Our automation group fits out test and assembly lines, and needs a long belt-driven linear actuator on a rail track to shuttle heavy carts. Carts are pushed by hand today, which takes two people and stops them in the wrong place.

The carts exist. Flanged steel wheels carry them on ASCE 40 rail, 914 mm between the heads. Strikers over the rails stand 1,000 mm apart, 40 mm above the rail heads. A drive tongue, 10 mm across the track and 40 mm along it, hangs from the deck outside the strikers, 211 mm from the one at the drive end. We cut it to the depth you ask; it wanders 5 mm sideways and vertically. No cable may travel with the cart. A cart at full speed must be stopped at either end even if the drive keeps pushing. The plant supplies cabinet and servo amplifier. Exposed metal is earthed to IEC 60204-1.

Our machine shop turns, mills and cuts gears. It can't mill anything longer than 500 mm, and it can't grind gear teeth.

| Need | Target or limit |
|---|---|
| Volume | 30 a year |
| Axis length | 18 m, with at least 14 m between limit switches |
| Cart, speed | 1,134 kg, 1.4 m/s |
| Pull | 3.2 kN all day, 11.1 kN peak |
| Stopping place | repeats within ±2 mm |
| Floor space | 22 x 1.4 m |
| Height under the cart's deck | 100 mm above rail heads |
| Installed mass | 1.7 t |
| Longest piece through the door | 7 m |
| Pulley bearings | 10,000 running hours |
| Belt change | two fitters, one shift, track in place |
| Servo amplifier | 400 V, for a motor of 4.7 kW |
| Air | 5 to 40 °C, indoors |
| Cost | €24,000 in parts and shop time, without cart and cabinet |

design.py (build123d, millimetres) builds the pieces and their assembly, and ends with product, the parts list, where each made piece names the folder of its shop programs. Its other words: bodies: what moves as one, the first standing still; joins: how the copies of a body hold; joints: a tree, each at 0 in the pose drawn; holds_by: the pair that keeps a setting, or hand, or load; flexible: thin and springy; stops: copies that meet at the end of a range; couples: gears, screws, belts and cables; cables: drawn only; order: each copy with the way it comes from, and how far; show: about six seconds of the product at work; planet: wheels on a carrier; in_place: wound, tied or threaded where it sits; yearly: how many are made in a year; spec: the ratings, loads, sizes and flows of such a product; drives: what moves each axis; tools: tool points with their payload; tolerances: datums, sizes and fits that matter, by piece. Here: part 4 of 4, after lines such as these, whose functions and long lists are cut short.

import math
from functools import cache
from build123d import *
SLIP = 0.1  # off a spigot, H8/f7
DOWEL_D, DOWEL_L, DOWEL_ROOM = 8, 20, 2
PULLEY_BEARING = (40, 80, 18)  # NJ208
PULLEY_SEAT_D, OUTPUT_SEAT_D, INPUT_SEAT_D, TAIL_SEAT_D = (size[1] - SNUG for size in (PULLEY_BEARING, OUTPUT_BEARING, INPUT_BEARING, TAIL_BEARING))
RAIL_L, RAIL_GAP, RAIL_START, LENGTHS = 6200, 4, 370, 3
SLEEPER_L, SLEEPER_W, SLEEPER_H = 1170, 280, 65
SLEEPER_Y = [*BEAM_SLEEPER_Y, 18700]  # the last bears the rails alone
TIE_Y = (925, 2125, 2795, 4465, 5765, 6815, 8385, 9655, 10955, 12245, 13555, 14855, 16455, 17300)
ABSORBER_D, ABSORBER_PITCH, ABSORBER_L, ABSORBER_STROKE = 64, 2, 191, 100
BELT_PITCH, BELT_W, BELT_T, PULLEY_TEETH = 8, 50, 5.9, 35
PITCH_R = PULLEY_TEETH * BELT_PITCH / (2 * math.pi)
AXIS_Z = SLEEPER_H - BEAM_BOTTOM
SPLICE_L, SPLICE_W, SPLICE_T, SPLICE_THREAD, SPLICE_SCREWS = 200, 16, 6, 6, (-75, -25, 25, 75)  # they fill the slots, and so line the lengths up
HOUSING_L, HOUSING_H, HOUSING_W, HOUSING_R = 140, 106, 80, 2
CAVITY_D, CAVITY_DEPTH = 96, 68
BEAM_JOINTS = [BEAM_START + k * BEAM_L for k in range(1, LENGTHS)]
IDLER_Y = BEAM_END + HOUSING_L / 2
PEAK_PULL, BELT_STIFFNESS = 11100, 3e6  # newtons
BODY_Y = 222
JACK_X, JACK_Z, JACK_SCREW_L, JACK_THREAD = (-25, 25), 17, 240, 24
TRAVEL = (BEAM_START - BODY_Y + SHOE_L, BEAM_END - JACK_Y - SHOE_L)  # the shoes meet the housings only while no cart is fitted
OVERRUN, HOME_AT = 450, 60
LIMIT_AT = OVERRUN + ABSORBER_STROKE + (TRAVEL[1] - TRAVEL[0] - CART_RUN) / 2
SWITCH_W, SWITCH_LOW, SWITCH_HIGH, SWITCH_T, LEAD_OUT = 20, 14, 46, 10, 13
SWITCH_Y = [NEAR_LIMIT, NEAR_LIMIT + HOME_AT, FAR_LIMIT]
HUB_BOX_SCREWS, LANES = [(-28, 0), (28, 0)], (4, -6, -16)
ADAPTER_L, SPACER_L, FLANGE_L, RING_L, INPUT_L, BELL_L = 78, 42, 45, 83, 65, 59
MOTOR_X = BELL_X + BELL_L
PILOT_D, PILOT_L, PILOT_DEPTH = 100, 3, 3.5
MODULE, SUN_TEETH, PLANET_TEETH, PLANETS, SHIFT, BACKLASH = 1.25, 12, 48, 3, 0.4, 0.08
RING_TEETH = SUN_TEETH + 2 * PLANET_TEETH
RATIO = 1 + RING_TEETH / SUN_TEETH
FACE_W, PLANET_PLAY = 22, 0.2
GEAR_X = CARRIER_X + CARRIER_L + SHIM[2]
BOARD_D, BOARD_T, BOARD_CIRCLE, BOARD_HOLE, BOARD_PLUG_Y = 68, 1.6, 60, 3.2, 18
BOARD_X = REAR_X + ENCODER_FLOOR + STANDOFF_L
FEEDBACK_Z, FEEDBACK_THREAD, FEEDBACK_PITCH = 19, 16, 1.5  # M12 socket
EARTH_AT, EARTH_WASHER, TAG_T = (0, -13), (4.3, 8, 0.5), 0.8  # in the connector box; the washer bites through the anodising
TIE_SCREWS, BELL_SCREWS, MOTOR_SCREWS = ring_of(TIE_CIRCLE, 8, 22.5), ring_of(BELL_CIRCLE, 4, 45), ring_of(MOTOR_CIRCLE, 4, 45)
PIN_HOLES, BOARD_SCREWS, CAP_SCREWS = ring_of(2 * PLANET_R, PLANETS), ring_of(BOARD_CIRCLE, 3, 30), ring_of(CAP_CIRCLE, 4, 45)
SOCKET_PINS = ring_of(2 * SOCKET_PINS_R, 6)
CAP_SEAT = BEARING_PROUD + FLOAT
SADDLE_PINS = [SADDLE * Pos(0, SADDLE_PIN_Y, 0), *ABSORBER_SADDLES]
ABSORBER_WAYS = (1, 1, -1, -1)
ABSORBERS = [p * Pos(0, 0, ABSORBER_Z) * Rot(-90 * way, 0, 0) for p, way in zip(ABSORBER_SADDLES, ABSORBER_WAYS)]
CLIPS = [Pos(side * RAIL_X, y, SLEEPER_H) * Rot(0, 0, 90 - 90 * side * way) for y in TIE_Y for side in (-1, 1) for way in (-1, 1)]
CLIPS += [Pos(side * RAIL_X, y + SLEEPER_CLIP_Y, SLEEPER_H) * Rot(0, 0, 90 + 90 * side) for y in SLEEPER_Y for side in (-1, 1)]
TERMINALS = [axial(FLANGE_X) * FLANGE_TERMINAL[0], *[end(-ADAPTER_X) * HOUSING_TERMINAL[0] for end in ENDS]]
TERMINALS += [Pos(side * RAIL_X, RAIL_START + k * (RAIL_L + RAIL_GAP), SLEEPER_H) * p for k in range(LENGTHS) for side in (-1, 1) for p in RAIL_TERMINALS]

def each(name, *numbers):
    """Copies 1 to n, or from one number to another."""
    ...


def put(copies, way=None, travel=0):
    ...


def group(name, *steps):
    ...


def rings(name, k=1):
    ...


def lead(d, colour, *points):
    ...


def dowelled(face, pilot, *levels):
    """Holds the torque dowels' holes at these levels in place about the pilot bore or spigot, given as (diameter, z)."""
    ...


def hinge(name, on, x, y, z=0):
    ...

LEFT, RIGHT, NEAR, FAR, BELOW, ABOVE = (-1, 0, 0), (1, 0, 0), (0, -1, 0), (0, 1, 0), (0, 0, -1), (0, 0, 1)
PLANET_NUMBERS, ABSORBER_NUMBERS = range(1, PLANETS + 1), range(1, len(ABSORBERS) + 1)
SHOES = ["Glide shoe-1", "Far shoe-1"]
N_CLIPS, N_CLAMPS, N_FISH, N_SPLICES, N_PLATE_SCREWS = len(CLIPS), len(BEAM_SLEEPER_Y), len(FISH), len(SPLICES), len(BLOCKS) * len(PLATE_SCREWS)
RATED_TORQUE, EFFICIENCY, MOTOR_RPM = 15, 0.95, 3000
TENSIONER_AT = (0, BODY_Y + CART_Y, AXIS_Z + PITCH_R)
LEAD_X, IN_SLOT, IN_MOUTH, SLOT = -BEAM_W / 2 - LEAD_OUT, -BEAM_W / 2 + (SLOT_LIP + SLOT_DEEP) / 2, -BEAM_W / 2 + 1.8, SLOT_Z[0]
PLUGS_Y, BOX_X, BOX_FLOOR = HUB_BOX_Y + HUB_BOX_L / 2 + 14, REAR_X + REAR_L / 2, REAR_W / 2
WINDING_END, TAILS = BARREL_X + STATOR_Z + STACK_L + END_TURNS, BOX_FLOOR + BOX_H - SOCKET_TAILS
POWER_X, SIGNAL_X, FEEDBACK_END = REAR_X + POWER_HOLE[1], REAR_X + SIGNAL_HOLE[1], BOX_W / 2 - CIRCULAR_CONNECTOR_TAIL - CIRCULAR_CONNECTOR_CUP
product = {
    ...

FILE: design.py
    "tolerances": {
        "Pulley housing": dowelled(HOUSING_W, (PULLEY_SEAT_D, (CAVITY_DEPTH + HOUSING_W) / 2), HOUSING_W - DOWEL_L / 4),
        "Adapter block": dowelled(0, (PULLEY_BEARING[1], CAP_SEAT / 2), DOWEL_L / 4, ADAPTER_L - DOWEL_L / 4),
        "Spacer": dowelled(0, (PILOT_D - SLIP, -PILOT_L / 2), DOWEL_L / 4, SPACER_L - DOWEL_L / 4),
        "Output flange": dowelled(0, (PILOT_D, PILOT_DEPTH / 2), DOWEL_L / 4),
    },
    "joints": [
        # the tensioner glides in the beam's channel, where its weight and the belt keep it; the cart only pushes and pulls it
        {"name": "travel", "type": "slide", "on": "frame", "moves": "tensioner", "at": (0, BODY_Y, AXIS_Z + PITCH_R), "axis": FAR, "range": TRAVEL},
        hinge("pulley", "frame", 0, 0), hinge("idler", "frame", 0, IDLER_Y), hinge("rotor", "frame", MOTOR_X, 0),
        *[hinge(f"planet {k}", "pulley", GEAR_X + FACE_W / 2, *PIN_HOLES[k - 1]) for k in PLANET_NUMBERS],
        *[{"name": f"absorber {k}", "type": "slide", "on": "frame", "moves": f"absorber {k}", "at": tuple(p.position), "axis": (0, -way, 0), "range": (0, ABSORBER_STROKE), "holds_by": "load"}
          for k, p, way in zip(ABSORBER_NUMBERS, ABSORBERS, ABSORBER_WAYS)],
    ],
    "stops": [*[{"joint": "travel", "at": at, "between": [shoe, housing]} for at, shoe, housing in zip(TRAVEL, SHOES, each("Pulley housing", 2))],
              *[{"joint": f"absorber {k}", "at": ABSORBER_STROKE, "between": [f"Absorber plunger-{k}", f"Absorber-{k}"]} for k in ABSORBER_NUMBERS]],
    "couples": [
        # the pulley is what drives the travel, through an open belt whose ends the toothed plates hold
        {"follows": "pulley", "drive": "travel", "ratio": 360 / (PULLEY_TEETH * BELT_PITCH), "between": ["Drive pulley-1", "Toothed plate-1"], "belt": "Belt-1"},
        {"follows": "idler", "drive": "pulley", "ratio": 1, "between": ["Idler pulley-1", "Drive pulley-1"], "belt": "Belt-1"},
        *[{"follows": f"planet {k}", "drive": "pulley", "ratio": -RING_TEETH / PLANET_TEETH, "between": [f"Planet-{k}", "Ring gear-1"], "planet": True} for k in PLANET_NUMBERS],
        {"follows": "rotor", "drive": "pulley", "ratio": RATIO, "between": ["Sun shaft-1", "Planet-1"], "planet": True},
    ],
    "drives": [{"joint": "travel", "by": ["Stator-1", "Rotor-1"], "rated": round(RATED_TORQUE * RATIO * EFFICIENCY / PITCH_R * 1000, -2), "peak": PEAK_PULL,
                "speed": MOTOR_RPM / 60 / RATIO * PULLEY_TEETH * BELT_PITCH, "brake": False}],
    "tools": [{"on": "Tensioner body-1", "at": TENSIONER_AT, "payload_kg": 1134}],  # the cart is only pushed and pulled here: the rails bear its weight
    # Supply, all from the cabinet, which fuses each rail, and whose two-channel stop circuit brakes the cart and then takes the torque off; without power the amplifier shorts the windings through its braking resistors:
    #   400 V three-phase, 11 A (40 A peak), servo amplifier -> power socket -> three 2.5 mm2 leads -> windings; earth lead -> earth screw; two signal pins -> the windings' thermistor
    #   5 V, 0.2 A, amplifier's feedback input -> feedback socket -> red and black lead, and four signal pairs -> encoder board
    #   24 V, 0.1 A, controller's inputs -> distributor -> three three-core leads -> near limit, home and far limit switch
    "cables": [  # the signal pairs are drawn as one bundle, and the board's plug is part of it
        *[lead(3, colour, (WINDING_END, y, 52, RIGHT), (POWER_X - 10, y, 52, RIGHT), (POWER_X, y, 62, ABOVE), (POWER_X, y, BOX_FLOOR, ABOVE), (BOX_X + pin[0], pin[1], TAILS, ABOVE))
          for colour, y, pin in (("brown", 3.3, SOCKET_PINS[2]), ("black", 0, SOCKET_PINS[3]), ("grey", -3.3, SOCKET_PINS[4]))],
        lead(3, "green", (BOX_X + 8, EARTH_AT[1], BOX_FLOOR + EARTH_WASHER[2] + TAG_T, ABOVE), (BOX_X + SOCKET_PINS[5][0], SOCKET_PINS[5][1], TAILS, ABOVE)),
        *[lead(1.2, "white", (WINDING_END, y, 46, RIGHT), (POWER_X - 6, y, 46, RIGHT), (POWER_X + 4, y, 56, ABOVE), (POWER_X + 4, y, BOX_FLOOR + 4, ABOVE),
               (BOX_X + pin[0], pin[1], TAILS, ABOVE)) for y, pin in zip((-1, 1), SOCKET_PINS)],
        *[lead(1.2, colour, (BOARD_X, y, BOARD_PLUG_Y, LEFT), (SIGNAL_X + 10, y, BOARD_PLUG_Y, LEFT), (SIGNAL_X + x, -3, BOARD_PLUG_Y + 14, ABOVE), (SIGNAL_X + x, -3, BOX_FLOOR + 4, ABOVE),
               (BOX_X + x, FEEDBACK_END, BOX_FLOOR + FEEDBACK_Z + 2.8, FAR)) for colour, y, x in (("black", -7, -1), ("red", -9, 1))],
        lead(3, "blue", (BOARD_X, -3, BOARD_PLUG_Y, LEFT), (SIGNAL_X + 10, -3, BOARD_PLUG_Y, LEFT), (SIGNAL_X, 0, BOARD_PLUG_Y + 10, ABOVE), (SIGNAL_X, 0, BOX_FLOOR, ABOVE), (BOX_X + 2, FEEDBACK_END, BOX_FLOOR + FEEDBACK_Z, FAR)),
        *[lead(3, "black", (LEAD_X, y, SLOT + SWITCH_LOW, BELOW), (LEAD_X, y - 10, SLOT + lane, NEAR), (LEAD_X, PLUGS_Y, SLOT + lane, NEAR)) for y, lane in zip(SWITCH_Y[:2], LANES)],
        lead(3, "black", (LEAD_X, SWITCH_Y[2], SLOT + SWITCH_LOW, BELOW), (LEAD_X, SWITCH_Y[2] - 14, SLOT, NEAR), (LEAD_X, SWITCH_Y[2] - 40, SLOT, NEAR), (IN_SLOT, SWITCH_Y[2] - 100, SLOT, NEAR),
             *[(x, y + way * reach, SLOT, NEAR) for y in BEAM_JOINTS[::-1] for x, way, reach in ((IN_SLOT, 1, SPLICE_L), (IN_MOUTH, 1, 0.6 * SPLICE_L), (IN_MOUTH, -1, 0.6 * SPLICE_L), (IN_SLOT, -1, SPLICE_L))],
             (IN_SLOT, SWITCH_Y[1] + 90, SLOT, NEAR), (LEAD_X, SWITCH_Y[1] + 30, SLOT, NEAR), (LEAD_X, SWITCH_Y[1], SLOT + LANES[2], NEAR), (LEAD_X, PLUGS_Y, SLOT + LANES[2], NEAR)),
    ],
    "order": [
        put(each("Sleeper", len(SLEEPER_Y))),
        *[put(each("Rail", 2 * k + 1, 2 * k + 2), ABOVE, 150) for k in range(LENGTHS)],
        put(each("Fishplate", N_FISH), RIGHT, 100), put(each("Fishplate", N_FISH + 1, 2 * N_FISH), LEFT, 100),
        put(each("Fish bolt", 4 * N_FISH), RIGHT, 120), put(each("Fish nut", 4 * N_FISH), LEFT, 60),
        put(each("Tie", len(TIE_Y)), RIGHT, SLEEPER_L + 50), put(each("Rail clip", N_CLIPS), ABOVE, 120), put(each("Clip bolt", N_CLIPS), ABOVE, 120),
        *[{"put": [f"Clip nut-{k}" for k, p in enumerate(CLIPS, 1) if side * p.position.X > 0], "path": [(0, 0, -22), (side * 200, 0, 0)]} for side in (-1, 1)],
        put("Beam-1", ABOVE, 200),
        *[step for k in (1, 2) for step in (put([f"Splice bar-{n + 2 * k - 2}" for n in (1, 2, 5, 6)], FAR, SPLICE_L), put(f"Beam-{k + 1}", FAR, SPLICE_L))],
        put(each("Splice screw", 2 * N_SPLICES), LEFT, 40), put(each("Splice screw", 2 * N_SPLICES + 1, 4 * N_SPLICES), RIGHT, 40),
        *[put(f"Slot nut-{k}", NEAR, 800) for k in (3, 4, 1, 2, 7, 8)], *[put(f"Slot nut-{k}", FAR, 750) for k in (6, 5)],
        put(each("Beam clamp", N_CLAMPS), LEFT, 60), put(each("Beam clamp", N_CLAMPS + 1, 2 * N_CLAMPS), RIGHT, 60), put(each("Clamp screw", 2 * N_CLAMPS), ABOVE, 120),
        *[step for k, way, pulley in ((1, NEAR, "Drive pulley-1"), (2, FAR, "Idler pulley-1")) for step in (
            put(f"Pulley housing-{k}", way, 100), put(each("Beam screw", 4 * k - 3, 4 * k), way, 180), put(each("Housing plug", 4 * k - 3, 4 * k), way, 30),
            group(f"pulley {k}", put(pulley), put(f"Pulley flange-{2 * k - 1}", LEFT, 40), put(f"Pulley flange-{2 * k}", RIGHT, 80), put(rings("Pulley", 2 * k - 1), LEFT, 40), put(rings("Pulley", 2 * k), RIGHT, 80)),
            put(f"@pulley {k}", LEFT, 150), put(f"Bearing cover-{k}", LEFT, 40), put(each("Cover screw", 4 * k - 3, 4 * k), LEFT, 40))],
        put("Idler cap-1", RIGHT, 30), put(each("Idler cap screw", 4), RIGHT, 40),
        group("tensioner", put("Tensioner body-1"), put("Guide pin-1", FAR, 60), put("Jack block-1", FAR, 200),
              put(each("Toothed plate", 2), BELOW, 30), put(each("Plate screw", N_PLATE_SCREWS), ABOVE, 40), put(each("Lock nut", 2), ABOVE, 40), put(each("Jack screw", 2), FAR, JACK_SCREW_L + 10),
              put(SHOES, ABOVE, 30), put(each("Glide screw", 4), ABOVE, 30), put("Glide pad-1", BELOW, 20), put(each("Glide screw", 5, 6), BELOW, 20),
              put("Flag-1", LEFT, 30), put(each("Flag screw", 2), LEFT, 30)),
        put("@tensioner", ABOVE, 80), {"put": ["Belt-1"], "in_place": "threaded"},  # the belt is threaded first, and its slack ends are clamped above the beam
        put(each("Torque dowel", 2), RIGHT, 30), put("Adapter block-1", RIGHT, 80), {"put": ["Key-1"], "path": [(0, -10, 0), (80, 0, 0)]}, put(each("Torque dowel", 3, 4), RIGHT, 30),
        group("pulley hub", put("Pulley hub-1"), put("Hub screw-1", ABOVE, 70)), put("@pulley hub", RIGHT, 90), put("Coupling spider-1", RIGHT, 60),
        put("Spacer-1", RIGHT, 40), put(each("Adapter screw", 4), RIGHT, 150), put(each("Torque dowel", 5, 6), RIGHT, 30),
        # the ring gear's faces, the motor's shields, its cap and its box are closed with flange sealant
        group("gearbox", put("Output flange-1"), put("Output circlip-1", LEFT, 60), put("Output circlip-2", RIGHT, 50), put(rings("Output"), LEFT, 60), put("Ring dowel-1", RIGHT, 60),
              group("carrier", put("Carrier-1"), put(each("Planet pin", PLANETS), RIGHT, 40), put(rings("Output", 2), LEFT, 150)), put("@carrier", RIGHT, 160),
              put("Carrier circlip-1", LEFT, 90), put("Output seal-1", LEFT, 80), put("Ring gear-1", RIGHT, 100), put(each("Thrust washer", PLANETS), RIGHT, 50),
              *[step for k in PLANET_NUMBERS for step in (group(f"planet {k}", put(f"Planet-{k}"), put([f"Needle cup-{k}", f"Needles-{k}"], RIGHT, 40)), put(f"@planet {k}", RIGHT, 50))],
              put(each("Thrust washer", PLANETS + 1, 2 * PLANETS), RIGHT, 30), put(each("Pin circlip", PLANETS), RIGHT, 30),
              group("input", put("Input cover-1"), put("Input seal-1", LEFT, 60), put(rings("Input"), LEFT, 60), put("Input circlip-1", LEFT, 40),
                    put("Sun shaft-1", RIGHT, 120), put("Sun circlip-1", LEFT, 60), put(each("Collar screw", 2), FAR, 70)),
              put("@input", RIGHT, 60), put(each("Gearbox screw", 8), RIGHT, 140), put("Grease plug-2", BELOW, 20), put("Grease plug-1", FAR, 20),
              put("Motor adapter-1", RIGHT, 70), put(each("Motor adapter screw", 4), RIGHT, 100),
              put("Key-2", NEAR, 30), group("gearbox hub", put("Gearbox hub-1"), put("Hub screw-2", ABOVE, 70)), put("@gearbox hub", LEFT, 60)),
        put("@gearbox", RIGHT, 110), put(each("Corner screw", 4), LEFT, 200),
        group("motor", put("Motor housing-1"), put(["Stator-1", "Windings-1"], RIGHT, 160), put(each("Stator screw", 2), BELOW, 20),
              group("rotor", put("Motor shaft-1"), put("Rotor-1", LEFT, 220), put(rings("Input", 2), LEFT, 100), put(rings("Tail"), RIGHT, 60), put("Encoder magnet-1", RIGHT, 20)),
              put("Motor flange-1", LEFT, 40), put(each("Shield washer", 4), LEFT, 20), put(each("Shield screw", 4), LEFT, 50), put("@rotor", RIGHT, 260), put("Motor seal-1", LEFT, 80),
              put("Rear shield-1", RIGHT, 80), put(each("Shield washer", 5, 8), RIGHT, 50), put(each("Shield screw", 5, 8), RIGHT, 90), put(["Power sleeve-1", "Signal sleeve-1"], ABOVE, 50),
              put("Earth washer-1", ABOVE, 20), put("Earth tag-1", ABOVE, 20), put("Earth screw-1", ABOVE, 20),
              # the feedback socket is screwed in with its leads free; their crimp contacts go down the sleeve one by one, and click into the board's plug behind it
              group("box", put("Connector box-1"), put(["Feedback socket-1", "Feedback insert-1", "Feedback contacts-1"], FAR, 70)),
              put("@box", ABOVE, 30), put(each("Box washer", 4), ABOVE, 20), put(each("Box screw", 4), ABOVE, 60),
              # the board is plugged, screwed down and programmed through its header before the cap closes it in
              put(each("Standoff", 3), RIGHT, 50), put("Encoder board-1", RIGHT, 20), put(each("Board screw", 3), RIGHT, 20), put("Encoder cap-1", RIGHT, 40), put(each("Cap screw", 4), RIGHT, 60),
              put(["Power socket-1", "Power contacts-1"], ABOVE, 30), put(each("Socket screw", 4), ABOVE, 60), put(each("Eye bolt", 2), ABOVE, 40), put("Rating plate-1", ABOVE, 60), put("Rating plate-2", NEAR, 20)),
        put("@motor", RIGHT, 80),
        *[{"put": [f"Motor screw-{k}"], "path": [(40, 0, 0), (0, y, 0)]} for k, (y, z) in enumerate(MOTOR_SCREWS, 1)],
        put([*each("Switch holder", 3), "Distributor-1"], LEFT, 40), put(each("Slot screw", 8), LEFT, 50), put(each("Switch", 3), LEFT, 30), put(each("Switch screw", 6), LEFT, 40),
        *[step for k, way in zip(ABSORBER_NUMBERS, (NEAR, NEAR, FAR, FAR)) for step in (
            group(f"absorber {k}", put(f"Absorber saddle-{k}"), put([f"Absorber-{k}", f"Absorber plunger-{k}"], (0, -way[1], 0), 160), put(f"Absorber nut-{2 * k - 1}", (0, -way[1], 0), 190), put(f"Absorber nut-{2 * k}", way, 60)),
            put(f"@absorber {k}", way, 360))],
        put("Stop saddle-1", NEAR, 110), put(each("Saddle pin", len(SADDLE_PINS)), RIGHT, 110), put(each("Saddle screw", 2 * len(SADDLE_PINS)), LEFT, 50),
        put("Buffer post-1", ABOVE, 30), put("Post screw-1", ABOVE, 160), put("Buffer-1", ABOVE, 160),
        *[put(each(f"Terminal {part}", *numbers), way, 40) for numbers, way in (((1, 2), NEAR), ((3, 3), FAR), ((4, len(TERMINALS)), RIGHT)) for part in ("washer", "screw")],
    ],
    "show": [{"move": {"travel": 900}, "seconds": 1.1}, {"move": {"travel": TRAVEL[0] + LIMIT_AT + HOME_AT}, "seconds": 0.5}, {"move": {"travel": 9400}, "seconds": 6.4, "steady": True}],
    "spec": {
        "grams": 1502000,
        "volts": 400, "watts": 4700,
        "loads": [{"on": "Tensioner body-1", "newtons": PEAK_PULL, "way": FAR, "at": TENSIONER_AT}, {"joint": "pulley", "newton_metres": 496}],
    },
}
